We want to add a hydraulic floor jack to our range, the kind you wheel under a car and pump by hand. It's for people who change their own tyres and brakes at home: one person, a hard garage floor, often a damp one. They put stands under the car before working on it, so the jack only has to lift and lower. Rate it at 4,000 lb, 17.8 kN, over the whole lift. It has to get under a lifting point 155 mm off the floor and take it to at least 300 mm. Lifting pads on cars are about 60 mm across, so whatever touches the car must fit in that, and it must stay within 5 degrees of level or the car slips off.

Pumping shouldn't take more than the 400 N that EN 1494 allows at the hand, nor more than 55 strokes for a full lift with the rated load on. Lowering should be gradual and under the user's control, and the empty jack should come down by itself. Somebody will try it under a van, so it should refuse before anything bends. It gets carried in one hand and kept in the boot: 10 kg at most with everything that belongs to it, and a floor space of 500 by 230 mm, with loose parts no longer than that.

We expect to sell 100,000 a year. We're a pressing and welding shop with some machining behind it. Our presses take sheet up to 6 mm. All the oil work happens at one clean bench, well away from the welding, so plan around that.

The designer's answer:

## What the lift asks for

The saddle must rise at least 145 mm from an entry height of 155 mm, level, under 17.8 kN. Hand force and stroke count pull against each other: a thinner pump is lighter to work but needs more strokes. I size the thrust path for the pressure at which an overload valve opens, not just for the rated load.

## Getting 145 mm of lift out of 155 mm of height

| Layout | Result at the brief's limits |
|---|---|
| Upright ram under the saddle | 145 mm of stroke in 155 mm leaves 10 mm for base, piston and saddle. Out. |
| Lying ram, swinging arm, saddle fixed to the arm | A 163 mm arm turns 2 × asin(72.5/163) = 53° for 145 mm. The saddle tilts as much. Out. |
| The same, saddle free on its pin | The load sits 72 mm above the pin and topples. Out. |
| The same, with links parallel to the arm | Saddle stays level. Chosen. |

The arm is 163 mm between centres, on a shaft 111 mm up, and swings from −16° to 68°. The saddle's top goes from 138 to 334 mm. It also moves 96 mm rearward, so the jack must roll under the load. The saddle stays between the front axle and the casters throughout.

## Crank length and ram thrust

The ram pushes a crank under the arm shaft. The hydraulic unit rocks on a rear shaft to follow it.

- **40 mm crank:** thrust rises by half, to about 73 kN, and so does the load on every hole in the path.
- **80 mm crank:** a 30 mm eye with 10 mm of metal round it hangs 111 − 80 − 15 − 10 = 6 mm off the floor.
- **60 mm crank:** chosen. Stroke is 74.8 mm. Thrust peaks with the arm down: 17.8 kN × 156.7/57.5 = 48.5 kN.

On a 30 mm bore (707 mm²) that is 68.6 MPa. The overload valve opens at 81 MPa, which makes 57 kN of thrust. At full stroke the ram's head meets the cylinder cap, and further oil spills through the valve.

## Pump: 400 N against 55 strokes

The plunger strokes 19 mm and works about 31 mm from the fulcrum; the hand is about 400 mm out.

| Plunger | Strokes by swept volume | Hand force without friction |
|---|---|---|
| 8 mm | 55.4 | 267 N |
| 9 mm | 43.7 | 338 N |
| 10 mm | 35.4 | 418 N |

Only 9 mm leaves room on both sides. The socket's fulcrum sits on a short link that rocks on a post of the base, so the plunger runs straight in its barrel. The 425 mm lever comes out of a bayonet for storage, and its slotted tip turns the release screw.

## Holding, lowering and coming down empty

Two balls in one stepped bore are the inlet and outlet valves. A third, under the release screw, joins cylinder and reservoir when the screw is backed off; how far it is opened sets the flow, up to what a 2.2 mm hole in the same path lets through. At 68.6 MPa that is about 1 l/s, or all 53 ml in 0.05 s: quicker than a car can fall, so it would drop unchecked. A pressure-compensated flow valve must replace the hole, its flow worked out for both the loaded and the empty jack; the hole is only 4 mm long, so the base must change to house it. A fourth is the overload valve: 81 MPa on a 2.2 mm hole needs 308 N from its spring. The reservoir surrounds the cylinder and holds about 80 ml, against 53 ml for a full stroke. A tension spring pulls the empty arm down, through a strap bowed round the hub so that it keeps its lever when the arm is low.

## Carrying 57 kN through thin sheet

The side plates are 3.5 mm. Each rear hole takes 28.6 kN on a 15.8 mm journal, which covers 3 mm of the plate's thickness: 603 MPa on the plate alone, past the 355 MPa yield of S355. With a welded 3 mm doubler the journal bears on 6 mm, at 302 MPa. Sheet of 6.5 mm throughout is beyond our presses and would add more than 1.5 kg.

The crank eyes are doubled the same way, 4 + 5 mm, and bored after welding. They bear on the crosshead at 57,000/(2 × 9 × 29.8) = 106 MPa.

The arm shaft sees about 60 kN. Loaded straight from the arm's walls, 16 mm inside the plates' supports, it would bend at over 1,200 MPa. A welded hub carries the load out to 0.4 mm from the doublers.

A load on the saddle's front edge pushes the parallel links. At valve pressure each takes 21 kN × 25/22.2/2 = 11.8 kN. A 21 × 5 mm link buckles at 17 kN, a 4 mm one at 8.7 kN.

## Pieces, materials and processes

| Pieces | Material | Process and what it asks |
|---|---|---|
| Side plates, arm, caster brackets, saddle, seat, socket halves, pump link | S355, 2.5 to 4 mm | Blank and press: one thickness each, generous bends, open walls |
| Doublers, links, saddle bracket, forks, spring strap | S355, 2 to 5 mm | Blank, fold where needed: holes away from bends |
| Arm hub | S355 | Saw to length, weld into the arm, then bore |
| Cover | DC01, 0.8 mm | Blank and press; lips staked into the plates |
| Shafts, most pins, caster stems and axles, valve screws, overload poppet | 23MnB4 | Cold head, roll threads, harden: steps fall towards the ends |
| Cover rod, saddle stem, studs | C10C | Cold head |
| Crosshead, ram, plunger | 42CrMo4 | Cold head, machine, harden; grind ram and plunger |
| Cylinder | 42CrMo4 | Turn from tube, harden, finish the bore |
| Reservoir | S235 | Cut and turn from tube |
| Pump barrel, cap, lever | C45 | Saw and turn; forge and turn; bend tube |
| Hydraulic base | Ductile iron | Sand cast, one parting, straight drillings |
| Front wheels | Aluminium AlSi7Mg | Cast, age-harden, bore and face: draft and fillets |
| Caster wheels | Cast iron | Cast, bore and face: draft and fillets |
| Return and overload springs | Spring steel | Coil |
| Carry handle; grip | PP; TPE | Injection mould: even walls, draft |

Exposed steel is painted, zinc plated or blackened, except the ram, the plunger, the return spring and the casters' thrust bearings.

## Bought parts

Valve balls, O-rings and backup rings, copper washers, needle thrust bearings for the casters, nuts, washers, clips, spring pins, a split pin, set screws, filler plugs and the suction screen.

## Order of assembly: oil first, frame last

1. Weld the side plates with their doublers, studs and caster brackets; weld the arm and bore its crank and hub; weld the saddle bracket and socket.
2. At the clean bench, build the unit on its base: cylinder, ram, reservoir, cap, valves and pump. Fill, bleed and set the overload valve.
3. Pin the arm to the ram, then add saddle bracket and links.
4. Put the rear shaft and front axle in the left plate, lay this on the rear shaft, add the cover's rod and close with the right plate. Add carry handle, arm shaft, return spring and cover.
5. Add nuts, wheels, casters and saddle.

## Check against the brief

| Target | Verdict |
|---|---|
| 17.8 kN over the whole lift | Oil pressure suffices: 68.6 MPa at most, valve at 81. Strength to be proved by a load test |
| Entry 155 mm, lift to 300 mm | Met: 138 and 334 mm |
| Fits a 60 mm pad | Met: saddle 46 mm, its seat 55 mm |
| Within 5° of level | Met by calculation: seven pin fits of ±0.1 mm over 22.2 mm allow about 2° |
| 400 N at the hand | To be tested: 338 N plus friction, estimated at 390 N |
| 55 strokes | Met by calculation: 44 by volume, an estimated 47 with the oil's compression |
| Gradual lowering | Missed: a wide-open screw drops the car; to be tested with the new valve |
| Comes down empty | To be tested, flow valve included: an estimated 65 N on the ram against 25 N of seal drag |
| Refuses before anything bends | Missed: saddle and frame still have to be worked out for 28 kN, then tested, at the top above all |
| 10 kg | Open: 9.92 kg as drawn, with lever and oil; whatever the flow valve and the stiffening add beyond 0.08 kg must come off other pieces |
| Carried in one hand | Not shown: the carry handle's balance and strength have to be worked out, then tried |
| 500 × 230 mm | Met: 450 × 203 mm with casters turned sideways; lever under 430 mm |
| Damp garage | Open: the bare return spring needs a coating; the rest is to be tested |
| Sheet up to 6 mm | Met: 5 mm at most |
| Oil work at one bench | Met: the unit is filled and set before it meets the frame |
| 100,000 a year | Not shown: one shift of 2,000 hours gives the oil bench 72 s a jack, so its stations and times have to be planned; tooling not costed |

Weak spots, of which I accept only the missing lock:

- The rated load needs only 51 MPa at the top, so the valve there lets through about 28 kN. The saddle and its bracket, the casters, front axle and plates must be worked out for that load, and for 21 kN with the arm down, when the front axle carries more. They must be stiffened where they fall short, which adds weight.
- Only oil holds the load; there is no mechanical lock, hence the stands.
- The extra mass is in the crank eyes and links, where I won't thin it. With iron front wheels the jack would weigh 10.2 kg before any oil. Aluminium ones make up for it: 0.56 kg × (1 − 2.7/7.2) = 0.35 kg less, at a higher price and subject to the load test. With 0.07 kg of oil that makes 9.92 kg, which leaves 0.08 kg for the stiffening and the flow valve, if that is enough.
- The cylinder wall is 2.1 mm at the thread root just past the base's thread. As a plain tube it sees about 620 MPa of hoop stress at valve pressure. The thread's notch and the 57 kN pull at full stroke come on top and have to be worked out against the hardened steel's strength; if it falls short, the wall must be thicker. It also needs a burst test.
- The bare ram and plunger rely on their oil film against rust. If it doesn't last in damp storage, they must be plated.

## Still able to drop a car

The model that follows still has the 2.2 mm hole, and a saddle, bracket, frame and cylinder not fully worked out for what the overload valve lets through. Both hold up its release.

design.py (build123d, millimetres) builds the pieces and their assembly, and ends with product, the parts list, where each made piece names the folder of its shop programs. Its other words: bodies: what moves as one, the first standing still; joins: how the copies of a body hold; joints: a tree, each at 0 in the pose drawn; stops: copies that meet at the end of a range; loops: pins that close a linkage; rolls: how it runs on the floor; springs: their two ends; order: each copy with the way it comes from, and how far; show: about six seconds of the product at work; along: threaded on before the wire is fixed; beside: lies by the product; in_place: wound, tied or threaded where it sits; carries: the load of its use; yearly: how many are made in a year; spec: the ratings, loads, sizes and flows of such a product; unit: two parts of one bought reducer or screw. Part 1 of 2:

FILE: design.py
"""Hydraulic trolley jack, 2 ton. The front wheels point to +x."""
from functools import cache
from math import acos, atan2, copysign, degrees, radians, sqrt, tan

from build123d import *


RATED, RATED_BAR = 17800, 810  # newtons on the saddle, and the highest oil pressure: 110% of what they need with friction
SIDES = (-1, 1)
FLOOR_UP = (Align.CENTER, Align.CENTER, Align.MIN)
PLAY, END_PLAY = 0.2, 0.4  # pins in their holes; hubs between their faces
DRAFT = 0.03
POINT = 0.3  # a drill's point, in diameters

# Standard parts
NUT = {6: (10, 5.2), 8: (13, 6.8), 10: (16, 8.4), 12: (18, 10.8)}  # ISO 4032: flats, height
LOCK = {6: (11.8, 1.6), 8: (14.8, 2), 10: (18.1, 2.2), 12: (21.1, 2.5)}  # DIN 127: outside, thickness
CLIP = {5: (11, 0.7), 7: (14, 0.9), 10: (20, 1.2)}  # DIN 6799 by groove: outside, thickness
CIRCLIP = (9.6, 1)  # DIN 471 10: groove, thickness
COPPER_WASHER, WASHER_T, PACKING, PACKING_T = (10.2, 14), 1.5, (28.3, 34), 2  # DIN 7603
GLAND, BACKUP_T = {1.8: 2.5, 2: 2.7, 2.5: 3.3}, 1.25  # widths of O-ring grooves, by cord; backup rings
FINE, TAP_SHORT = 1.5, 2.3  # fine pitch, and where its tap stops over a floor

# Side plates: places are (x, z)
INNER, PLATE_T, PLATE_L = 38, 3.5, 438
OUTER = INNER + PLATE_T
REAR, PIVOT, AXLE = Vector(22, 45), Vector(218, 111), Vector(418, 32)
SILL, SILL_W, SILL_END, SILL_GAP = 14, 17.5, 382, 12  # lower flange
BROW, BROW_SLOPE, BROW_L = Vector(242, 129), -18.5, 168  # upper flange
BACK_TOP, BACK_SLOPE = Vector(0, 77), 14
EMBOSS = [(86, 59), (162, 59), (186, 36), (374, 36), (380, 64), (239, 112), (231, 91), (205, 91), (197, 107), (86, 79)]
RECESS = [(210, 47), (326, 47), (332, 66), (268, 87), (251, 70), (210, 68)]
EMBOSS_H, EMBOSS_SLOPE = 3, 26

# Doublers, welded inside the plates where the ram's thrust enters them
DOUBLER_T = 3
DOUBLER_Y = INNER - DOUBLER_T
REAR_DOUBLER = [(-16, -13, 13), (20, -21, 20), (84, -21, 6), (84, 10, 6), (25, 21, 20), (-16, 13, 13)]  # reaches behind the caster bracket
PIVOT_DOUBLER = [(-13, -13.5, 12), (9, -15, 8), (10, -53, 6), (38, -53, 6), (39, -10, 8), (54, -9, 5), (54, 2, 5), (-13, 16, 12)]  # its leg holds the link stud

# Shafts and front wheels
REAR_D, PIVOT_D, AXLE_BODY, AXLE_D = 20, 16, 16, 14
SHAFT_END, AXLE_SHOULDER, AXLE_END = 58, 64, 80
WHEEL_D, WHEEL_W, WHEEL_Y = 2 * AXLE.Y, 22, 56
WHEEL_HUB = (23, OUTER + END_PLAY - WHEEL_Y, AXLE_SHOULDER - END_PLAY - WHEEL_Y)  # diameter, ends
WHEEL_WASHER, WHEEL_DISH = (10.5, 24, 2), (10, 4)

# Cover: places are along and under the plates' sloping edge
COVER_AT, COVER_L, COVER_T, COVER_LIP = 108, 87, 0.8, 17
COVER_HALF, COVER_LIFT = OUTER + 0.1, 0.45
BEAD, BEAD_H = (5, 11.5), 1.2
DIMPLES, DIMPLE_D = [(14, -10.5), (75, -10.5)], 6
ROD, ROD_D, ROD_END = (51, -9), 6.2, 45
ROD_CLIP = COVER_HALF + COVER_T + 0.1
ROD_BODY = 9  # keeps the plates apart

# Casters
CASTER_X, CASTER_Y, TRAIL = 71, 75, 6
EAR_TOP, EAR_R, EAR_FLARE, EAR_SKIRT = 57, 23, 6, (15, 30)
EAR_T, EAR_DISH, EAR_FLAT, EAR_REACH = 3, 1, 24, CASTER_Y - OUTER
RACE_D, RACE_H, STEM_D = 26, 5.75, 12  # AXK 1226 on a thick LS washer, which spans the fork's bends
SQUARE, SQUARE_D, SQUARE_L = 8, 10.5, 2.5  # a square neck holds the stem while its nut is turned
EAR_HOLE = [(x * (SQUARE + 0.3) / 2, y * (SQUARE + 0.3) / 2, 1) for x, y in ((-1, -1), (1, -1), (1, 1), (-1, 1))]
ROLLER_D, ROLLER_W, ROLLER_BORE, ROLLER_HUB = 40, 16, 8, (16, -9, 9)
FORK_W, FORK_T, FORK_HALF, FORK_R = 25, 3, 13, 14.5
FORK_TOP = EAR_TOP - EAR_DISH - EAR_T - RACE_H
FORK_DROP, STEM_L = FORK_TOP - ROLLER_D / 2, RACE_H + FORK_T + END_PLAY
FORK_LEG = [(-FORK_HALF, -9, 5), (TRAIL - 11, -FORK_DROP - FORK_R, 14), (TRAIL + 21, -FORK_DROP - FORK_R, 14), (FORK_HALF + 2, -9, 5)]
FORK = (FORK_W, FORK_T, 0, FORK_LEG, [((TRAIL, -FORK_DROP), ROLLER_BORE)], (0, STEM_D + PLAY))

# Lift arm: angles from the horizontal
ARM_L, ARM_ANGLE, ARM_LOW, ARM_HIGH = 163, 27, -16, 68
ARM_T, ARM_TOP, ARM_HALF = 4, 17, 24
NOSE_HALF, NOSE_FROM, NOSE_TO = 20.5, 100, 122
HUB_D, HUB_HALF = 24, DOUBLER_Y - END_PLAY
CHEEK = [(-14, 25), (-20, -15, 10), (-20, -104, 22), (106, -37, 40), (131, -22, 10), (179, -15, 15), (179, 7.5, 4), (171, 7.5), (171, 25)]
CRANK, CROSS_D = Vector(60, 0).rotate(Axis.Z, -88), 30
CRANK_DOUBLER, CRANK_T = [(-20, -36, 14), CHEEK[2], (48, -68, 12), (24, -36, 14)], 5  # welded inside each cheek and bored with it
CROSS_PINS = (0, -12.5, 12.5)  # one holds the ram, two keep the crosshead between the cheeks

# Return spring: it pulls through a strap that bows round the hub, and so keeps its lever when the arm is down
SPRING_D, SPRING_WIRE, SPRING_COILS, SPRING_FREE = 14, 2.5, 40, 120
ANCHOR, ANCHOR_Y = Vector(42, 81), 30.5  # its stud in the left side plate
HOOK, HOOK_Y = Vector(17.5, 0).rotate(Axis.Z, -95), 29.5  # the strap's stud in the far cheek
PEG_D, PEG_L, PEG_OVER = 5, 14, 2
STRAP_L, STRAP_T, STRAP_EYE = 33, 2, 4
STRAP_EDGE = [(6.5, 1, 4.5), (-1, 6.5, 4.5), (-8, -3.5, 10), (-22, -3.5, 10), (-30, 4.3, 6), (-37.5, 4.3, 4), (-37.5, -1.5, 4), (-26.5, -12, 12), (-3, -12, 12)]
STRAP_HOLES = [((0, 0), PEG_D + 0.3), ((-STRAP_L, 0), STRAP_EYE)]

# Links and saddle
LINK_OFFSET, LINK_W, LINK_T = Vector(24, -30), 21, 5
LINK_PIN, TIP_PIN, STUD_D, STUD_BODY = 10.2, 12, 14, 17
BRACKET_W, BRACKET_L, BRACKET_TOP, BRACKET_T = 50, 38, 52, 4
LINK_Y, STUD_Y = BRACKET_W / 2 + 0.3, OUTER + EMBOSS_H
LINK_CLIP = LINK_Y + LINK_T + PLAY
SEAT, SADDLE = (55, 14, 4, 10), (46, 16, 3, 8)  # cups: diameter, height, wall, corner
SADDLE_X, NOTCH_W, NOTCH_H = 2, 16, 4
SADDLE_STEM, COTTER_AT, COTTER_D = 12, 14.5, 3.2  # for an ISO 1234 split pin
LEG = [(SADDLE_X - BRACKET_L / 2, -2, 10), (15, -40, 10), (39.5, -40, 10), (SADDLE_X + BRACKET_L / 2, 0, 10)]
BRACKET = (BRACKET_W, BRACKET_T, BRACKET_TOP, LEG, [((0, 0), TIP_PIN), (LINK_OFFSET, LINK_PIN)], (SADDLE_X, SADDLE_STEM + 0.5))

# Carry handle
EYE_D, EYE_BORE, EYE_Y, EYE_W = 31, 21.5, OUTER + 4, 8.5
EYE_RECESS = 26  # room for a socket spanner round the nut
HANDLE_TOP, HANDLE_BAR, FINGER = 64, 13, 18
COLLARS = [(23, 15, 7.5), (21, 24, 6.8)]  # steps over each eye: width, top, thickness

# Lever
LEVER_D, LEVER_WALL = 21, 2.5
LEVER_TIP, LEVER_BEND, LEVER_R, LEVER_SHANK = 72, 10, 160, 325
SLOT_L, SLOT_W = 8, 8
LUG_AT, LUG_L, LUG_TURN = 31, 22, 20  # the bayonet's lug: locked, the bend is past upright and holds it in the notch
LUG = Pos(LUG_AT, 0) * Rot(-90 - LUG_TURN, 0, 0)
GRIP_D, GRIP_BORE, GRIP_L = 26, LEVER_D - 1.2, 92  # stretched over the lever, to carry the release screw's torque
GRIP_CUFF, GRIP_END, GRIP_RIBS, CUFF_D, CUFF_LIP = 12, 3.5, 30, 24.8, 2


def crank_pin(angle):
    """The crosshead's place from the rear shaft at an angle of the arm."""
    return PIVOT + CRANK.rotate(Axis.Z, angle) - REAR


def slope(v):
    return degrees(atan2(v.Y, v.X))


# Hydraulic base: x along the ram from the rear shaft, z up
TILT, TILTS = slope(crank_pin(ARM_ANGLE)), [slope(crank_pin(angle)) for angle in range(ARM_LOW, ARM_HIGH + 1)]
BASE_HALF, BASE_TOP, SLEEVE_D, BOSS_D = DOUBLER_Y - 0.5, 24, 34, 19
BLOCK, BASE_BOTTOM, NECK_HALF, COLLAR_AT, BASE_FRONT, COLLAR_D = (10, 47), -23, 22, 63, 74, 68

# Ram, cylinder, cap and reservoir
RAM_IN, RAM_NOW, RAM_OUT = (crank_pin(a).length for a in (ARM_LOW, ARM_ANGLE, ARM_HIGH))
STROKE = round(RAM_OUT - RAM_IN, 1)
BORE, BORE_FLOOR, CYLINDER_D, CYLINDER_THREAD = 30, 42, 38, 36
RAM_D, RAM_HEAD, RAM_NOSE, RAM_GROOVE, RAM_GLAND = 22, 25, 2.5, 5.5, 5.5
RAM_ROOT, ROD_ROOT = 24.7, 25.4  # the sliding O-rings are squeezed 12 to 13%, for little drag
SPIGOT_D, SPIGOT_SHORT, RAM_PIN, RAM_PIN_AT, RAM_PIN_L = 16, 3, 4, 8, 32
RAM_EYE = RAM_PIN + 0.5  # loose on the pin, so that the spigot's end carries the thrust
RAM_L, RAM_AT = RAM_IN - SPIGOT_SHORT - BORE_FLOOR, BORE_FLOOR + RAM_NOW - RAM_IN
TANK_D, TANK_BORE, TANK_SEAT, TANK_FLOOR = 58, 55, 58.4, 66
GASKET_AT, GASKET_ROOT = TANK_FLOOR + 2.5, 61.2  # the reservoir's seal lies round it, and its end on the iron
CAP_L, CAP_SOCKET, CAP_SPIGOT, CAP_FLANGE = 25, 11, 9, 16  # the cap stops the ram, and the overload valve then spills the oil
CAP_FLATS, CAP_SEAL, ROD_SEAL, RELIEF, CAP_FIT = 36, 2.5, 18, 3, TANK_BORE - 0.3
CYLINDER_AT, CAP_AT = BORE_FLOOR + PACKING_T, BORE_FLOOR + STROKE + RAM_HEAD - CAP_SOCKET
CYLINDER_L = CAP_AT + CAP_SOCKET - 1.5 - CYLINDER_AT  # short of the cap's floor, so that the cap clamps the reservoir
CYLINDER_FLATS, FLATS_AT = 36, CYLINDER_L - 28  # a hexagon, to draw it down on its packing
VENT, VENT_AT = 16.7, CYLINDER_L - 13  # a flat along its thread, by which the rod side breathes
TANK_L, FILL_AT, BUNG_D = CAP_AT + CAP_SPIGOT - TANK_FLOOR, 18, 12.5

# Pump and lever socket
PUMP_X, BARREL_FLATS = 23.5, 17
PLUNGER_D = 9
PUMP_FLOOR, BARREL_L, BARREL_NECK, BARREL_THREAD = -4.5, 39, 28.5, 16
BARREL_RELIEF = (14, BARREL_NECK - RELIEF, RELIEF)  # root, place, width: the thread ends in it, so that the barrel seats on its washer
PLUNGER_HEAD, PUMP_PIN = 13, 8.2
FULCRUM = Vector(54.5, 0, 53.5)
FOOT = Vector(-1, -20.5)  # the pump link's lower pin, from the fulcrum
PIN_RISE, PIN_LOW, PIN_HIGH = 7, -3, 16  # the plunger's pin over the fulcrum
PUMP_ARM, PLUNGER_L = FULCRUM.X - PUMP_X, FULCRUM.Z + PIN_LOW - PUMP_FLOOR
PLUNGER_SEAL = 6 - PLUNGER_L
PLUNGER_GROOVE = (PLUNGER_D - 3, PLUNGER_SEAL - GLAND[1.8] / 2, GLAND[1.8] + BACKUP_T)
SOCKET_L, SOCKET_BORE, SOCKET_T, SOCKET_GAP = 67, 22, 2.5, 7
SOCKET_TILT, SOCKET_AXIS, SLEEVE_END, ROOF, ROOF_END = 23, 12.5, -25, 14, -8
SOCKET_W, SOCKET_TOP = 2 * (SOCKET_GAP + SOCKET_T), SOCKET_AXIS + SOCKET_BORE / 2 + SOCKET_T - 0.3
SOCKET_EDGE = [(-SOCKET_L, SOCKET_TOP), (-SOCKET_L, -10, 4), (-56, -9.5, 4), (-44, -18, 8), (-27, -19, 20), (6, -8.5, 8), (13.5, 11.5, 2),
               (ROOF_END, 11.5), (ROOF_END, ROOF + 2.2), (ROOF_END - 3, ROOF + 2.2), (SLEEVE_END + 0.5, SOCKET_TOP, 6)]
SOCKET_HOLES = [Vector(), Vector(-PUMP_ARM, PIN_RISE).rotate(Axis.Z, SOCKET_TILT)]
SPOT_WELD, BAYONET, NOTCHES = (-62.5, -5.5), 8 - SOCKET_L, (8.5, 2.5)


def knee(rise):
    """The angle between pump link and socket at a rise of the plunger's pin."""
    link, arm, span = FOOT.length, SOCKET_HOLES[1].length, (Vector(-PUMP_ARM, rise) - FOOT).length
    return degrees(acos((link**2 + arm**2 - span**2) / (2 * link * arm)))


# Pump link: a folded strip that rocks on the base's post, so that the plunger runs straight; the socket's roof meets its knob on the upstroke
PUMP_RANGE = [knee(rise) - knee(PIN_RISE) for rise in (PIN_LOW, PIN_HIGH)]
ROCKER_W, ROCKER_T, ROCKER_R, ROCKER_LEAN = 13.5, 2.5, 7.5, SOCKET_TILT + PUMP_RANGE[1]
KNOB_BACK, KNOB_FRONT, KNOB_TOP = ROOF_END + PLAY, 1, 17
HEEL = [(FOOT + (side * ROCKER_R, -ROCKER_R)).rotate(Axis.Z, ROCKER_LEAN) for side in SIDES]
ROCKER_EDGE = [(KNOB_BACK, KNOB_TOP + 1), (KNOB_BACK, -3, 8), *[(c.X, c.Y, 7) for c in HEEL], (KNOB_FRONT, 9, 5), (KNOB_FRONT, KNOB_TOP + 1)]
POST_AT, POST_W = FULCRUM + (FOOT.X, 0, FOOT.Y), 7.5
POST = [(-10, -12), (10, -12), (ROCKER_R, ROCKER_R, 7), (-ROCKER_R, ROCKER_R, 7)]

# Release screw
VALVE_Y, RELEASE_SLOPE = 18, 18
RELEASE_AT, RELEASE_WAY = Vector(4, VALVE_Y, 23.5), Vector(1, 0, 0).rotate(Axis.Y, RELEASE_SLOPE)
PADDLE_T, PADDLE_AT, PADDLE_END = 7.5, 8, 17
PADDLE_D = 18  # wide enough for the lever's slot

# Valves
VALVE_THREAD, SPOT_D, PLUG_L = (10, 1), 15, 10
PLUG_RELIEF = (8.5, -0.8, 2)  # root, place, width: the check plug's thread ends in it, so that the head seats on its washer
RELEASE_D, RELEASE_SEAL, RELEASE_THREAD = 10.8, -4.5, -19.5
BALL = {"Inlet": 5, "Outlet": 8, "Release": 8, "Overload": 3, "Gallery": 4}  # each sits on its hole's edge, coined by a blow on the ball
CHECK_LIFT, OVERLOAD_LIFT, POPPET_H = 1.5, 0.8, 1.5
GALLERY_SCREW = (5, 6)  # ISO 4026: thread, length
OVERLOAD_D, OVERLOAD_WIRE, OVERLOAD_COILS = 10.5, 2.1, 3
OVERLOAD_L, OVERLOAD_FREE = 13.6, 16.4  # set to the highest pressure on a test stand, before the unit goes into the frame
OVERLOAD_THREAD, ADJUSTER_L = (12, 1), 4.5
PLUG_KEY, ADJUSTER_KEY = (6, 4), (5, 2.5)  # ISO 2936 keys: flats, depth

# Oil ways: mouth, direction, then (drill, depth[, thread, pitch, thread depth]) from large to small
FEED, GALLERY_MOUTH = RELEASE_AT + RELEASE_WAY * 34, (4.2, 10, 5, 0.8, 8.5)
OIL_WAYS = {
    "checks": ((PUMP_X, -VALVE_Y, BASE_TOP - 3), (0, 0, -1), [(9, 26, *VALVE_THREAD, 12), (6, 34.5), (3.2, 39)]),
    "release return": ((TANK_FLOOR, 11.5, 19.5), Vector(-1, 0).rotate(Axis.Z, -4), [(3.7, 40.5)]),
    "release": (RELEASE_AT, RELEASE_WAY, [(12.5, 0.3), (11, 10), (9, 25.5, *VALVE_THREAD, 22), (4.5, 34)]),
    "overload": ((PUMP_X, BASE_HALF, -13), (0, -1, 0), [(17, 0.5), (BUNG_D, 5.5), (11, 25.5, *OVERLOAD_THREAD, 13), (2.2, 29.8)]),
    "pump gallery": ((PUMP_X, -BASE_HALF, -9.5), (0, 1, 0), [GALLERY_MOUTH, (3.2, 37)]),
    "release gallery": ((FEED.X, BASE_HALF, FEED.Z), (0, -1, 0), [GALLERY_MOUTH, (3.2, 36)]),
    "pump": ((PUMP_X, 3.1, PUMP_FLOOR), (0, 0, -1), [(4, 10)]),
    "suction": ((TANK_FLOOR, -13.5, -18), Vector(-1, 0).rotate(Axis.Z, 6), [(6, 3), (4, 44)]),
    "delivery": ((BORE_FLOOR, -12, 3), Vector(-1, 0).rotate(Axis.Z, 10), [(3.7, 18)]),
    "lowering": ((BORE_FLOOR, 0, FEED.Z - 0.5), (-1, 0, 0), [(2.2, 5.5)]),  # too wide to check a loaded descent: a flow valve must replace it
    "overload return": ((TANK_FLOOR, 15, -17), (-1, 0, 0), [(4, 41)]),
}
DRILLINGS = [(name, start, hole) for name, (_, _, holes) in OIL_WAYS.items() for start, hole in zip([0, *[h[1] for h in holes]], holes)]

# Threads on round pieces: diameter, pitch, from, to
THREADS = {
    "Cylinder": [(CYLINDER_THREAD, FINE, CYLINDER_L, CYLINDER_L - 10.2), (CYLINDER_THREAD, FINE, 3.5, 24.5)],
    "Cylinder cap": [(CYLINDER_THREAD, FINE, 0, CAP_SOCKET - RELIEF + 1)],
    "Pump barrel": [(BARREL_THREAD, FINE, 3.5, BARREL_NECK - FINE)],
    "Check plug": [(*VALVE_THREAD, -PLUG_L, PLUG_RELIEF[1])],
    "Release screw": [(*VALVE_THREAD, RELEASE_THREAD, -9)],
    "Overload screw": [(*OVERLOAD_THREAD, -ADJUSTER_L, 0)],
}


def port(name, depth=0):
    """A place in an oil way, z pointing out of its mouth."""
    at, way, _ = OIL_WAYS[name]
    return Plane(Vector(at) + Vector(way) * depth, z_dir=-Vector(way)).location


def seat(name, step, ball=0):
    """Depth of the edge where a drill's point meets the next hole, or of the centre of a ball on it."""
    (d, depth, *_), (small, *_) = OIL_WAYS[name][2][step:step + 2]
    return depth + POINT * (d - small) - (sqrt(ball**2 - small**2) / 2 if ball else 0)


OUTLET, INLET = seat("checks", 0, BALL["Outlet"]), seat("checks", 1, BALL["Inlet"])
RELEASE, OVERLOAD = seat("release", 2, BALL["Release"]), seat("overload", 2, BALL["Overload"])
POPPET_AT = OVERLOAD - BALL["Overload"] / 2 - POPPET_H
GALLERIES = {name: seat(name, 0, BALL["Gallery"]) for name in OIL_WAYS if "gallery" in name}  # cross drillings, shut by a ball under a screw

# Places in the product
UNIT = Pos(REAR.X, 0, REAR.Y) * Rot(0, -TILT, 0)
LEVER = Pos(-3, -136.5, LEVER_D / 2) * Rot(0, -0.45, -LEVER_BEND)
SHANK = LEVER * Pos(LEVER_TIP, LEVER_R) * Rot(0, 0, LEVER_BEND) * Pos(LEVER_SHANK, -LEVER_R) * Rot(0, 90, 0)
TIP = PIVOT + Vector(ARM_L, 0).rotate(Axis.Z, ARM_ANGLE)
STUD, TOE, PEG = PIVOT + LINK_OFFSET, TIP + LINK_OFFSET, PIVOT + HOOK.rotate(Axis.Z, ARM_ANGLE)
STRAP = Pos(PEG.X, HOOK_Y, PEG.Y) * Rot(90, 0, slope(PEG - ANCHOR))
SPRING_FROM = Vector(ANCHOR.X, ANCHOR_Y, ANCHOR.Y) - STRAP.x_axis.direction * (PEG_D + SPRING_WIRE) / 2
SPRING_TO = (STRAP * Pos((SPRING_WIRE - STRAP_EYE) / 2 - STRAP_L, 0)).position
SPRING_WAY, SPRING_L = (SPRING_TO - SPRING_FROM).normalized(), round((SPRING_TO - SPRING_FROM).length, 1)


def xy(place):
    return tuple(place)[:2]

def across(place, y, turn=0):
    """At a place (x, z) and y, with z pointing outward from the middle plane."""
    return Pos(xy(place)[0], y, xy(place)[1]) * Rot(-copysign(90, y), 0, turn)


def on_cover(x, z):
    """A place of the cover, on the side plate."""
    return xy(BACK_TOP + Vector(COVER_AT + x, z).rotate(Axis.Z, BACK_SLOPE))


def on_brow(x, z):
    """A place along the side plate's upper flange."""
    return xy(BROW + Vector(x, z).rotate(Axis.Z, BROW_SLOPE))


def outline(corners, radius=0, holes=()):
    """A face through corners (x, y) or (x, y, radius), with holes (place, diameter)."""
    with BuildSketch() as sketch:
        Polygon(*[c[:2] for c in corners], align=None)
        for x, y, r, *_ in [(*c, radius) for c in corners]:
            if r:
                fillet(sketch.vertices().sort_by_distance((x, y, 0))[0], r)
        for place, d in holes:
            with Locations(xy(place)):
                Circle(d / 2, mode=Mode.SUBTRACT)
    return sketch.sketch


def rectangle(x0, x1, half, radius=0):
    return outline([(x0, -half), (x1, -half), (x1, half), (x0, half)], radius)

def turned(profile, bore=0):
    """A solid about z through (diameter, z) or (diameter, z, radius), closed along its bore."""
    ends = [p for p in ((bore, profile[-1][1]), (bore, profile[0][1])) if p not in profile]
    with BuildPart() as part:
        with BuildSketch(Plane.XZ):
            add(outline([(d / 2, *z) for d, *z in profile + ends]))
        revolve(axis=Axis.Z)
    return part.part


def ring(bore, d, h):
    return turned([(d, 0), (d, h)], bore)


def groove(d, root, z, width):
    return [(d, z), (root, z), (root, z + width), (d, z + width)]


def tip(d, z, c):
    """A chamfered end of a profile; c is negative at its lower end."""
    return [(d, z - c), (d - 2 * abs(c), z)][::1 if c > 0 else -1]


def hexagon(flats, z0, z1):
    """A hexagon with its corners chamfered at both ends."""
    with BuildPart() as part:
        with BuildSketch(Plane.XY.offset(z0)):
            RegularPolygon(flats / 2, 6, major_radius=False)
        extrude(amount=z1 - z0)
        add(turned([(flats - 0.2, z0), (1.2 * flats, z0 + flats / 14), (1.2 * flats, z1 - flats / 14), (flats - 0.2, z1)]), mode=Mode.INTERSECT)
    return part.part


def both_ends(half):
    """The profile of a shaft from its upper half."""
    return [(d, -z) for d, z in half[::-1]] + half


def mound(face, grow, height):
    with BuildPart() as part:
        with BuildSketch():
            add(face)
            if grow:
                offset(amount=grow)
        extrude(amount=height, taper=90 - EMBOSS_SLOPE)
    return part.part


def embossed(foot, dip, height, t, wall, r):
    """The room under a sheet with a raised border between two outlines: t = 0 its inner skin, t = wall its outer."""
    grow = t * tan(radians(EMBOSS_SLOPE / 2))
    with BuildPart() as part:
        with Locations((0, 0, -30)):
            Box(1200, 600, 60)
        add(mound(foot, grow, height))
        add(mound(dip, -grow, height).mirror(Plane.XY.offset(height / 2)), mode=Mode.SUBTRACT)
        fillet(part.edges().group_by(Axis.Z)[-1], r + t)
        fillet(part.edges().filter_by_position(Axis.Z, -0.01, 0.01).filter_by(lambda e: e.length < 500), r + wall - t)
    return Pos(0, 0, t) * part.part


def plate_form(t):
    """The room between the side plate's flanges, beyond its inner (t = 0) or outer skin."""
    ribs = embossed(outline(EMBOSS, 9), outline(RECESS, 9), EMBOSS_H, t, PLATE_T, 4)
    with BuildPart() as part:
        with BuildSketch(Plane.XY.offset(t)):
            Polygon((-30, SILL + t), (480, SILL + t), on_brow(250, -t), on_brow(-290, -t), align=None)
        extrude(amount=40)
        fillet(part.edges().group_by(Axis.Z)[0].sort_by(SortBy.LENGTH)[-2:], 2 * PLATE_T - t)
        add(ribs, mode=Mode.SUBTRACT)
    return part.part


FLAT = 2 * PLATE_T + 0.5  # where the plate's edge stays clear of a flange's bend
PLATE_EDGE = [(0, SILL - 1), (CASTER_X - SILL_GAP, SILL - 1), (CASTER_X - SILL_GAP, SILL + FLAT), (CASTER_X + SILL_GAP, SILL + FLAT), (CASTER_X + SILL_GAP, SILL - 1),
              (SILL_END, SILL - 1), (SILL_END, SILL + FLAT), (PLATE_L, SILL + FLAT, 12), (*on_brow(209, -FLAT), 28), on_brow(BROW_L, -FLAT),
              on_brow(BROW_L, 1), on_brow(0, 1), on_brow(0, -FLAT), (*on_cover(115, 0), 60), (*xy(BACK_TOP), 28)]
SILL_RELIEF = [(CASTER_X + side * (SILL_GAP + x), z) for side, x, z in ((-1, 0, 8), (1, 0, 8), (1, 16, SILL_W + 1), (-1, 16, SILL_W + 1))]
PLATE_HOLES = [(xy(REAR), PIVOT_D), (xy(PIVOT), PIVOT_D), (xy(AXLE), AXLE_D), (xy(STUD), STUD_D), (on_cover(*ROD), ROD_D), *[(on_cover(*p), DIMPLE_D) for p in DIMPLES]]


@cache
def make_right_side_plate():
    with BuildPart() as part:
        add(plate_form(0))
        add(plate_form(PLATE_T), mode=Mode.SUBTRACT)
        with BuildSketch(Plane.XY.offset(SILL_W)):
            add(outline(PLATE_EDGE, holes=PLATE_HOLES))
        extrude(amount=-30, mode=Mode.INTERSECT)
        extrude(Plane.XZ * outline(SILL_RELIEF), -30, mode=Mode.SUBTRACT)  # room for the caster to swivel
    return part.part


def make_left_side_plate():
    with BuildPart() as part:
        add(make_right_side_plate().mirror(Plane.XY))
        with Locations(ANCHOR):
            Hole(PEG_D / 2)
    return part.part


DOUBLERS = {  # edge, thickness, holes
    "Rear": (REAR_DOUBLER, DOUBLER_T, [((0, 0), PIVOT_D)]),
    "Pivot": (PIVOT_DOUBLER, DOUBLER_T, [((0, 0), PIVOT_D), (xy(LINK_OFFSET), STUD_BODY)]),
    "Crank": (CRANK_DOUBLER, CRANK_T, [(xy(CRANK), CROSS_D)]),
}


def blanked(corners, t, holes):
    with BuildPart() as part:
        with BuildSketch():
            add(outline(corners, holes=holes))
        extrude(amount=t)
    return part.part


def make_rear_doubler():
    return blanked(*DOUBLERS["Rear"])


def make_pivot_doubler():
    return blanked(*DOUBLERS["Pivot"])


def make_crank_doubler():
    return blanked(*DOUBLERS["Crank"])


def cover_form(t):
    """The room under the cover's inner (t = 0) or outer skin."""
    bead = embossed(*[rectangle(w, COVER_L - w, COVER_HALF - w, 16 - w) for w in BEAD], BEAD_H, t, COVER_T, 1.5)
    with BuildPart() as part:
        add(bead)
        with Locations((COVER_L / 2, 0, 0)):
            Box(COVER_L + 20, 2 * (COVER_HALF + t), 60, mode=Mode.INTERSECT)
        fillet(part.edges().filter_by(Axis.X).group_by(SortBy.LENGTH)[-1].group_by(Axis.Z)[-1], COVER_T + t)
    return Pos(0, 0, COVER_LIFT) * part.part


LIP_EDGE = [(0, 5), (0, -COVER_LIP, 4), (COVER_L, -COVER_LIP, 4), (COVER_L, 5)]
LIP_SLOT = [(ROD[0] + x, ROD[1] + z, r) for x, z, r in ((-10, -10, 0), (-3, -10, 0), (-3, -3.2, 0.5), (3.3, -3.2, 3), (3.3, 3.2, 3), (-10, 3.2, 1))]


def make_cover(dimpled=True):
    with BuildPart() as part:
        add(cover_form(COVER_T))
        add(cover_form(0), mode=Mode.SUBTRACT)
        extrude(Plane.XZ * (outline(LIP_EDGE) - outline(LIP_SLOT)), 60, both=True, mode=Mode.INTERSECT)
        if dimpled:
            with Locations(*[across(p, side * COVER_HALF) for p in DIMPLES for side in SIDES]):
                dimple = turned([(2.5, -COVER_T), (DIMPLE_D, 0)])
                add(dimple)
                add(Pos(0, 0, COVER_T) * dimple, mode=Mode.SUBTRACT)
    return part.part


def make_cover_rod():
    d = ROD_D - PLAY
    return turned(both_ends([(ROD_BODY, INNER), (d, INNER), *groove(d, 5, ROD_CLIP, CLIP[5][1] + 0.1), *tip(d, ROD_END, 0.3)]))


def make_rear_shaft():
    return turned(both_ends([(REAR_D - PLAY, DOUBLER_Y), (PIVOT_D - PLAY, DOUBLER_Y), (PIVOT_D - PLAY, OUTER - 0.5), (12, OUTER - 0.5), *tip(12, SHAFT_END, 1)]))


def make_arm_shaft():
    return turned(both_ends([(PIVOT_D - PLAY, OUTER), (12, OUTER), *tip(12, SHAFT_END, 1)]))


def make_front_axle():
    d = AXLE_D - PLAY
    return turned(both_ends([(AXLE_BODY, INNER), (d, INNER), (d, AXLE_SHOULDER), (10, AXLE_SHOULDER), *tip(10, AXLE_END, 1)]))


def wheel(d, width, hub, dish, bore, stock):
    """A cast wheel, dished on both sides, whose tread is drafted from its middle."""
    (hub_d, inner, outer), rim = hub, width / 2

    def half(end, floor):
        facing = [(hub_d - stock / 4, end + stock)] if stock else []
        return [(d - width * DRAFT, rim, 1.2), (d - 6, rim, 1), (d - 11, floor, 2), (hub_d + 1, floor, min(2, 0.8 * (end - floor))), (hub_d, end), *facing]

    return turned([(w, -z, *r) for w, z, *r in half(-inner, rim - dish[0])[::-1]] + [(d, 0)] + half(outer, rim - dish[1]), 0 if stock else bore)


def make_front_wheel(stock=0):
    return wheel(WHEEL_D, WHEEL_W, WHEEL_HUB, WHEEL_DISH, AXLE_D, stock)


def make_caster_wheel(stock=0):
    return wheel(ROLLER_D, ROLLER_W, ROLLER_HUB, (1.5, 1.5), ROLLER_BORE, stock)


def ear_form(t):
    """The room under the caster bracket's inner (t = 0) or outer skin; the side plate lies toward +y."""
    r, top, grow = EAR_R - EAR_T + t, t - EAR_T, (EAR_T - t) / 2
    with BuildPart() as part:
        with BuildSketch(Plane.XY.offset(top)):
            with BuildLine():
                nose = CenterArc((0, 0), r, 180 + EAR_FLARE, 180 - 2 * EAR_FLARE)
                Polyline(nose @ 1, nose @ 1 + nose % 1 * 50, nose @ 0 - nose % 0 * 50, nose @ 0)
            make_face()
        extrude(amount=-45 - t)
        fillet(part.edges().group_by(Axis.Z)[-1].sort_by(Axis.Y)[:-1], 4.5 + t)
        add(turned([(EAR_FLAT + grow, top - EAR_DISH), (EAR_FLAT + 7 + grow, top)]), mode=Mode.SUBTRACT)
    return part.part


def make_caster_bracket():
    skirt = [(-30, 1), (-30, -EAR_SKIRT[0]), (5, -EAR_SKIRT[0], 10), (EAR_REACH - 4, -EAR_SKIRT[1], 4), (EAR_REACH, -EAR_SKIRT[1]), (EAR_REACH, 1)]
    with BuildPart() as part:
        add(ear_form(EAR_T))
        add(ear_form(0), mode=Mode.SUBTRACT)
        extrude(Plane.YZ * outline(skirt), 40, both=True, mode=Mode.INTERSECT)
        extrude(outline(EAR_HOLE), -2 * EAR_T, mode=Mode.SUBTRACT)
    return part.part


def stirrup(width, t, top, leg, holes, top_hole):
    """An inverted U of sheet: its legs' outline, their holes, and the hole in its top (x, d)."""
    with BuildPart() as part:
        for inset, mode in ((0, Mode.ADD), (t, Mode.SUBTRACT)):
            with BuildSketch(Plane.YZ), Locations((0, top - 100)):
                RectangleRounded(width - 2 * inset, 200 - 2 * inset, 2 * t - inset)
            extrude(amount=60, both=True, mode=mode)
        extrude(Plane.XZ * outline([(leg[0][0], top + 1), *leg, (leg[-1][0], top + 1)], holes=holes), width, both=True, mode=Mode.INTERSECT)
        with Locations((top_hole[0], 0)):
            Hole(top_hole[1] / 2)
    return part.part


def make_caster_fork():
    return stirrup(*FORK)


STEM = [(15, -STEM_L - 2), (15, -STEM_L), (STEM_D - 0.1, -STEM_L), (STEM_D - 0.1, 0), (SQUARE_D, 0), (SQUARE_D, SQUARE_L), (8, SQUARE_L), *tip(8, 14, 0.8)]


def make_caster_stem():
    with BuildPart() as part:
        add(turned(STEM))
        with PolarLocations(SQUARE, 4):
            Box(SQUARE, SQUARE, SQUARE_L, align=FLOOR_UP, mode=Mode.SUBTRACT)
    return part.part


def make_caster_axle():
    with BuildPart() as part:  # the nut draws against its shoulder
        add(hexagon(NUT[8][0], -4, 0))
        add(turned([(ROLLER_BORE - PLAY, 0), (ROLLER_BORE - PLAY, FORK_W), (6, FORK_W), *tip(6, FORK_W + 8, 0.6)]))
    return part.part


def arm_form(t):
    """The room inside the lift arm's inner (t = 0) or outer skin: the web curls round the hub, the walls close in to the nose."""
    top, wide, narrow = (size - ARM_T + t for size in (ARM_TOP, ARM_HALF, NOSE_HALF))
    half = [(-100, wide), (NOSE_FROM, wide, 20 + t), (NOSE_TO, narrow, 24 - t), (200, narrow)]
    with BuildPart() as part:
        with BuildSketch(Plane.XZ):
            with BuildLine():
                curl = CenterArc((0, 0), top, 90, 55)
                Polyline(curl @ 1, curl @ 1 + curl % 1 * 130, (200, -100), (200, top), curl @ 0)
            make_face()
        extrude(amount=30, both=True)
        extrude(outline([(x, -y, *r) for x, y, *r in half] + half[::-1]), 120, both=True, mode=Mode.INTERSECT)
        fillet(part.edges().filter_by(lambda e: e.center().Z > top - 0.01 and abs(e.center().Y) > 1), ARM_T + t)
    return part.part


ARM_HOLES = [((0, 0), HUB_D + PLAY), (xy(CRANK), CROSS_D), ((ARM_L, 0), TIP_PIN)]


def make_lift_arm():
    with BuildPart() as part:
        add(arm_form(ARM_T))
        add(arm_form(0), mode=Mode.SUBTRACT)
        extrude(Plane.XZ * outline(CHEEK, holes=ARM_HOLES), 30, both=True, mode=Mode.INTERSECT)
        with Locations(across(HOOK, ARM_HALF)):
            Hole(PEG_D / 2, 2 * ARM_T)
    return part.part


def make_arm_hub():
    return turned(both_ends([(HUB_D, HUB_HALF)]), PIVOT_D)


def make_crosshead():  # the ram comes from -x
    with BuildPart() as part:
        add(turned(both_ends(tip(CROSS_D - PLAY, ARM_HALF, 0.8))))
        add(Rot(0, -90, 0) * turned([(SPIGOT_D, SPIGOT_SHORT), (SPIGOT_D, CROSS_D)]), mode=Mode.SUBTRACT)
        with Locations(*[across((-RAM_PIN_AT, z), 0) for z in CROSS_PINS]):
            Hole(RAM_PIN / 2)
    return part.part


LINK_EDGE = [(x + way * dx, way * y, 2) for x, way in ((ARM_L, 1), (0, -1)) for dx, y in ((4, -LINK_W / 2), (LINK_W / 2, -4), (LINK_W / 2, 4), (4, LINK_W / 2))]
LINK_HOLES = [((x, 0), LINK_PIN) for x in (0, ARM_L)]


def make_radius_link():
    return blanked(LINK_EDGE, LINK_T, LINK_HOLES)


def make_link_stud():  # the arm's cheek keeps the link on it
    shoulder, end = LINK_Y + LINK_T + PLAY - STUD_Y, ARM_HALF + 0.8 - STUD_Y
    pin, body, spigot = (hole - PLAY for hole in (LINK_PIN, STUD_BODY, STUD_D))
    return turned([*tip(pin, end, -0.4), (pin, shoulder), (body, shoulder), (body, -PLATE_T), (spigot, -PLATE_T), *tip(spigot, 2, 0.5)])


def make_link_pin():
    d = LINK_PIN - PLAY
    return turned(both_ends([*groove(d, CIRCLIP[0], LINK_CLIP, CIRCLIP[1] + 0.1), *tip(d, LINK_CLIP + 3, 0.5)]))


def clevis_pin(hole, head, grip, clip):
    """A headed pin whose E-clip stands the grip's length under its head."""
    d, width = hole - PLAY, CLIP[clip][1] + 0.1
    return turned([*tip(d, -grip - width - 2, -0.5), *groove(d, clip, -grip - width, width), (d, 0), (head, 0), *tip(head, 2.5, 0.5)])


def make_bracket_pin():
    return clevis_pin(TIP_PIN, 16, BRACKET_W + 0.4, 10)


def make_plunger_pin():
    return clevis_pin(PUMP_PIN, 14.5, SOCKET_W + 2 * END_PLAY, 7)


def make_fulcrum_pin():
    return clevis_pin(PUMP_PIN, 12, SOCKET_W + 2 * END_PLAY, 7)


def make_foot_pin():
    return clevis_pin(PUMP_PIN, 12, ROCKER_W + 2 * END_PLAY, 7)


def make_spring_stud():  # its end is knurled
    return turned([*tip(PEG_D + 0.02, -PEG_L, -0.3), (PEG_D + 0.02, 0), (8, 0), *tip(8, 1.5, 0.4)])


def make_spring_strap():
    return blanked(STRAP_EDGE, STRAP_T, STRAP_HOLES)


def make_saddle_bracket():
    return stirrup(*BRACKET)


def cup_form(d, height, wall, corner, t):
    """The room inside a cup's inner (t = 0) or outer skin."""
    with BuildPart() as part:
        with Locations((0, 0, wall - t)):
            Cylinder(d / 2 - wall + t, height + 10 + t, align=FLOOR_UP)
        fillet(part.edges().sort_by(Axis.Z)[0], corner - wall + t)
    return part.part


def cup(d, height, wall, corner):
    with BuildPart() as part:
        add(cup_form(d, height, wall, corner, wall))
        add(cup_form(d, height, wall, corner, 0), mode=Mode.SUBTRACT)
        split(bisect_by=Plane.XY.offset(height), keep=Keep.BOTTOM)
        Hole(SADDLE_STEM / 2)
    return part.part


def make_saddle_seat():
    return cup(*SEAT)


def make_saddle():
    half = [(NOTCH_W / 2 + 2, SADDLE[1] + 1), (NOTCH_W / 2, SADDLE[1] - NOTCH_H, 2)]
    with BuildPart() as part:
        add(cup(*SADDLE))
        for plane in (Plane.XZ, Plane.YZ):
            with BuildSketch(plane):
                add(outline([(-x, *z) for x, *z in half] + half[::-1]))
            extrude(amount=SADDLE[0], both=True, mode=Mode.SUBTRACT)
    return part.part


def make_saddle_stem():
    d = SADDLE_STEM - PLAY
    with BuildPart() as part:
        add(turned([*tip(d, -COTTER_AT - 5, -0.8), (d, 0), (18, 0), *tip(18, 3, 0.5)]))
        with Locations(across((0, -COTTER_AT), 0)):
            Hole(COTTER_D / 2)
    return part.part


def socket_form(t):
    """The room inside half the socket's inner (t = 0) or outer skin: cheek and roof, sleeve, and the flat where the halves meet."""
    cheek = outline([(-80, -20), (-80, t), (-57 - t / 4, t, 6.5 - t), (-44 - t / 4, SOCKET_GAP + t, 4 + t), (25, SOCKET_GAP + t), (25, -20)])
    sleeve = [(-80, SOCKET_AXIS, SOCKET_BORE / 2), (SLEEVE_END, SOCKET_AXIS, SOCKET_BORE / 2), (ROOF_END - 2, ROOF / 2, SOCKET_GAP - 1)]
    with BuildPart() as part:
        with BuildSketch(Plane.YZ), Locations((ROOF - 25, SOCKET_GAP - 15)):
            RectangleRounded(50 + 2 * t, 30 + 2 * t, 3 + t)
        extrude(amount=90, both=True)
        extrude(Plane.XZ * cheek, 30, both=True, mode=Mode.INTERSECT)
        for x, y, r in sleeve:
            with BuildSketch(Pos(x + t / 3, y) * Rot(0, 90, 0)):
                Circle(r + t)
        loft(ruled=True)
        with Locations((-27.5, SOCKET_AXIS + 15, t - 10)):
            Box(105, 30, 20)
    return part.part


def bayonet(notch):
    """The slot along the sleeve's seam, and the notch at its end."""
    turn = [(BAYONET + 6, notch, 2), (BAYONET, notch, 2), (BAYONET, NOTCHES[1])] if notch > NOTCHES[1] else [(BAYONET + 6, notch, 1)]
    return [(-SOCKET_L - 1, -1), (BAYONET + 6, -1), *turn, (-SOCKET_L - 1, NOTCHES[1])]


def socket_half(notch):
    with BuildPart() as part:
        add(socket_form(SOCKET_T))
        add(socket_form(0), mode=Mode.SUBTRACT)
        extrude(outline(SOCKET_EDGE), 20, mode=Mode.INTERSECT)
        extrude(Plane.XZ.offset(-SOCKET_AXIS) * outline(bayonet(notch)), -20, mode=Mode.SUBTRACT)
        with Locations(*SOCKET_HOLES):
            Hole(PUMP_PIN / 2)
        with Locations((*SPOT_WELD, SOCKET_T)):
            add(turned([(3, -0.25), (4.5, 0)]), mode=Mode.SUBTRACT)  # the electrode's dent
    return part.part


def make_right_socket_half():
    return socket_half(NOTCHES[0])


def make_left_socket_half():
    return mirror(socket_half(NOTCHES[1]), Plane.XY)


def rocker_form(t):
    """The room inside the pump link's inner (t = 0) or outer skin."""
    with BuildPart() as part:
        with BuildSketch(Plane.YZ), Locations((0, KNOB_TOP - 50)):
            SlotOverall(100 - 2 * (ROCKER_T - t), ROCKER_W - 2 * (ROCKER_T - t), rotation=90)
        extrude(amount=30, both=True)
    return part.part


ROCKER_HOLES = [((0, 0), PUMP_PIN), (xy(FOOT.rotate(Axis.Z, ROCKER_LEAN)), PUMP_PIN)]

def make_pump_link():
    with BuildPart() as part:
        add(rocker_form(ROCKER_T))
        add(rocker_form(0), mode=Mode.SUBTRACT)
        extrude(Plane.XZ * outline(ROCKER_EDGE, holes=ROCKER_HOLES), ROCKER_W, both=True, mode=Mode.INTERSECT)
    return part.part


def drafted(face, *heights):
    with BuildPart() as part:
        for height in heights:
            extrude(face, height, taper=2)
    return part.part

def base_casting():
    """Parted at z = 0: sleeve, valve block, neck, collar for the reservoir, post for the pump link, and the release boss."""
    mouth = Plane(RELEASE_AT, x_dir=(0, 1, 0), z_dir=RELEASE_WAY)
    with BuildPart() as post:
        extrude(Plane.XZ * outline(POST), POST_W, both=True)
        extrude(Pos(0, 0, POST[0][1]) * rectangle(-20, 20, POST_W / 2), 30, taper=1.2, mode=Mode.INTERSECT)
    with BuildPart() as part:
        add(drafted(rectangle(*BLOCK, BASE_HALF + 5), BASE_BOTTOM, BASE_TOP - 2))  # the return spring passes over it
        add(Rot(90, 0, 0) * turned(both_ends([(SLEEVE_D, BASE_HALF + 4)])))
        add(drafted(rectangle(BLOCK[0], TANK_FLOOR, NECK_HALF), BASE_BOTTOM, BASE_TOP))
        add(Rot(0, 90, 0) * turned([(40, COLLAR_AT - 5), (COLLAR_D, COLLAR_AT), (COLLAR_D, BASE_FRONT + 2)]))
        add(drafted(rectangle(-30, BASE_FRONT + 1, BASE_HALF + 3), -40, 40), mode=Mode.INTERSECT)
        with BuildSketch(mouth):
            with BuildLine():
                crown = CenterArc((0, 0), BOSS_D / 2, 18, 144)
                Polyline(crown @ 1, crown @ 1 + crown % 1 * 18, crown @ 0 - crown % 0 * 18, crown @ 0)
            make_face()
        extrude(amount=34)
        add(Pos(POST_AT) * post.part)
    return part.part


def drilled(d, depth, thread=0, pitch=0, thread_depth=0):
    """What a drill and a tap take out under z = 0."""
    mouth = [(d, -thread_depth), (thread, -thread_depth), (thread, 1)] if thread else [(d, 1)]
    return turned([(0, -depth - POINT * d), (d, -depth), *mouth])


def tapped(d, floor, top):
    """The profile of a flat-bottomed port with a fine thread."""
    return [(d - FINE, floor), (d - FINE, floor + TAP_SHORT), (d, floor + TAP_SHORT), (d, top)]


def make_hydraulic_base():
    bores = [
        Rot(0, 90, 0) * turned([*tapped(CYLINDER_THREAD, BORE_FLOOR, TANK_FLOOR), (TANK_SEAT, TANK_FLOOR),
                                *groove(TANK_SEAT, GASKET_ROOT, GASKET_AT, GLAND[2]), (TANK_SEAT, BASE_FRONT + 2)]),
        Pos(PUMP_X, 0) * turned(tapped(BARREL_THREAD, PUMP_FLOOR, BASE_TOP)),
        Rot(90, 0, 0) * turned(both_ends([(REAR_D, INNER)])),
        port("checks") * ring(0, SPOT_D, 4),
        Pos(POST_AT) * across((0, 0), POST_W) * drilled(PUMP_PIN, 2 * POST_W),
    ]
    with BuildPart() as part:
        add(base_casting())
        Box(200, 2 * BASE_HALF, 200, mode=Mode.INTERSECT)
        add(bores, mode=Mode.SUBTRACT)
        add([port(name) * drilled(*hole) for name, _, hole in DRILLINGS], mode=Mode.SUBTRACT)
    return part.part


CYLINDER = [(33, 0), (34, 0.5), (34, 3.5), (CYLINDER_THREAD, 4.5), (CYLINDER_THREAD, 26), (CYLINDER_D, 27), (CYLINDER_D, CYLINDER_L - 15),
            (CYLINDER_THREAD, CYLINDER_L - 14), *tip(CYLINDER_THREAD, CYLINDER_L, 1)]
CYLINDER_BORE = [(BORE + 1, CYLINDER_L), (BORE, CYLINDER_L - 1.5), (BORE, 0)]


def make_cylinder():
    with BuildPart() as part:
        add(turned(CYLINDER + CYLINDER_BORE, BORE))
        with BuildSketch(Plane.XY.offset(FLATS_AT)):
            Circle(CYLINDER_D)
            RegularPolygon(CYLINDER_FLATS / 2, 6, major_radius=False, mode=Mode.SUBTRACT)
        extrude(amount=CYLINDER[-3][1] - FLATS_AT, mode=Mode.SUBTRACT)
        extrude(Pos(0, 0, VENT_AT) * rectangle(-CYLINDER_D, -VENT, CYLINDER_D), CYLINDER_L, mode=Mode.SUBTRACT)
    return part.part


TANK_OUTSIDE = [(TANK_D - 1.2, 0), (TANK_D, 1.5), (TANK_D, TANK_L)]
TANK_INSIDE = [(TANK_BORE + 1.2, TANK_L), (TANK_BORE, TANK_L - 1.5), (TANK_BORE, 0)]


def make_reservoir():
    with BuildPart() as part:
        add(turned(TANK_OUTSIDE + TANK_INSIDE, TANK_BORE))
        with Locations(Pos(-TANK_D / 2, 0, FILL_AT) * Rot(0, 90, 0)):
            Hole(BUNG_D / 2, 6)
    return part.part


CAP_OUTSIDE = [*tip(CAP_FIT, 0, -0.5), *groove(CAP_FIT, TANK_BORE - 4, CAP_SEAL, GLAND[2.5]), (CAP_FIT, CAP_SPIGOT), (TANK_D, CAP_SPIGOT), (TANK_D, CAP_FLANGE)]
CAP_INSIDE = [(CYLINDER_THREAD, 0), (CYLINDER_THREAD, CAP_SOCKET - RELIEF), (CYLINDER_THREAD + 0.5, CAP_SOCKET - RELIEF), (CYLINDER_THREAD + 0.5, CAP_SOCKET),
              (RAM_D, CAP_SOCKET), *groove(RAM_D, ROD_ROOT, ROD_SEAL, GLAND[2]), (RAM_D, CAP_L)]


def cap_forging(flange):
    """A flange under a drafted hexagon."""
    with BuildPart() as part:
        add(turned(flange))
        with BuildSketch(Plane.XY.offset(CAP_FLANGE)) as flats:
            RegularPolygon(CAP_FLATS / 2, 6, major_radius=False)
            fillet(flats.vertices(), 4)
        extrude(amount=CAP_L - CAP_FLANGE, taper=5.5)
        fillet(part.edges().group_by(Axis.Z)[-1], 1.5)
        fillet(part.edges().filter_by_position(Axis.Z, CAP_FLANGE - 0.01, CAP_FLANGE + 0.01).filter_by(lambda e: e.length < CAP_FLATS), 2)
    return part.part


def make_cylinder_cap():
    with BuildPart() as part:
        add(cap_forging(CAP_OUTSIDE))
        add(turned(CAP_INSIDE), mode=Mode.SUBTRACT)
    return part.part


def ram_profile(stock=0):
    head, rod = BORE - 0.05 + stock, RAM_D - 0.08 + stock
    return [(16, 0), (16, RAM_NOSE), *tip(head, RAM_NOSE, -0.5 - stock / 2), *groove(head, RAM_ROOT, RAM_GROOVE, RAM_GLAND), (head, RAM_HEAD), (rod, RAM_HEAD),
            (rod, RAM_L - 16 - 1.5 * stock), (RAM_D - 2, RAM_L - 13), (SPIGOT_D - PLAY, RAM_L - 13), *tip(SPIGOT_D - PLAY, RAM_L, 0.5)]


def make_ram():
    with BuildPart() as part:
        add(turned(ram_profile()))
        with Locations(Pos(0, 0, RAM_L + SPIGOT_SHORT - RAM_PIN_AT) * Rot(0, 90, 0)):
            Hole(RAM_EYE / 2)
    return part.part


BARREL = [(14, 0), (14, 3.5), (BARREL_THREAD, 4.5), (BARREL_THREAD, BARREL_NECK)]
BARREL_BORE = [(PLUNGER_D, 0), (PLUNGER_D, BARREL_L - 1.5), (PLUNGER_D + 1.2, BARREL_L)]


def make_pump_barrel():
    with BuildPart() as part:
        add(turned(BARREL[:-1] + groove(BARREL_THREAD, *BARREL_RELIEF)[:-1]))
        add(hexagon(BARREL_FLATS, BARREL_NECK, BARREL_L))
        add(turned(BARREL_BORE), mode=Mode.SUBTRACT)
    return part.part


def make_plunger():
    d, r = PLUNGER_D - 0.04, PLUNGER_HEAD / 2
    with BuildPart() as part:
        add(turned([*tip(d, -PLUNGER_L, -0.5), *groove(d, *PLUNGER_GROOVE), (d, -r - 1.5), (2 * r, -r), (2 * r, 0)]))
        Sphere(r)
        with Locations(across((0, 0), 0)):
            Hole(PUMP_PIN / 2)
    return part.part


CHECK_PLUG = [*tip(5, BALL["Outlet"] / 2 + CHECK_LIFT - OUTLET, -0.5), (5, -PLUG_L - 1), *tip(10, -PLUG_L, -0.5),
              *groove(10, *PLUG_RELIEF), (10, WASHER_T), (14, WASHER_T), *tip(14, WASHER_T + 6, 0.5)]


def socketed(profile, key, depth):
    with BuildPart() as part:
        add(turned(profile))
        with BuildSketch(Plane.XY.offset(profile[-1][1])):
            RegularPolygon(key / 2, 6, major_radius=False)
        extrude(amount=-depth, mode=Mode.SUBTRACT)
    return part.part


def make_check_plug():  # its stem limits the balls' lift
    return socketed(CHECK_PLUG, *PLUG_KEY)


RELEASE_SCREW = [*tip(10, BALL["Release"] / 2 - RELEASE, -0.5), (10, -7.5), (RELEASE_D, -7.5),
                 *groove(RELEASE_D, 8.7, RELEASE_SEAL - 1.1, 2.2), (RELEASE_D, PADDLE_AT), (PADDLE_D, PADDLE_AT + 2), *tip(PADDLE_D, PADDLE_END, 0.6)]


def make_release_screw():  # its flat end presses a loose ball on the seat
    with BuildPart() as part:
        add(turned(RELEASE_SCREW))
        with Locations(*[(side * (PADDLE_T / 2 + 5), 0, PADDLE_AT) for side in SIDES]):
            Box(10, 20, 20, align=FLOOR_UP, mode=Mode.SUBTRACT)
    return part.part


def make_overload_poppet():
    return turned([*tip(10.6, -POPPET_H, -0.6), (10.6, 0), (6, 0), *tip(6, OVERLOAD_L - OVERLOAD_LIFT, 0.3)])


ADJUSTER = [*tip(OVERLOAD_THREAD[0], -ADJUSTER_L, -0.5), (OVERLOAD_THREAD[0], 0)]


def make_overload_screw():
    return socketed(ADJUSTER, *ADJUSTER_KEY)


def make_overload_spring():
    return ring(OVERLOAD_D - 2 * OVERLOAD_WIRE, OVERLOAD_D, OVERLOAD_L)


def make_return_spring():
    return ring(SPRING_D - 2 * SPRING_WIRE, SPRING_D, SPRING_L)
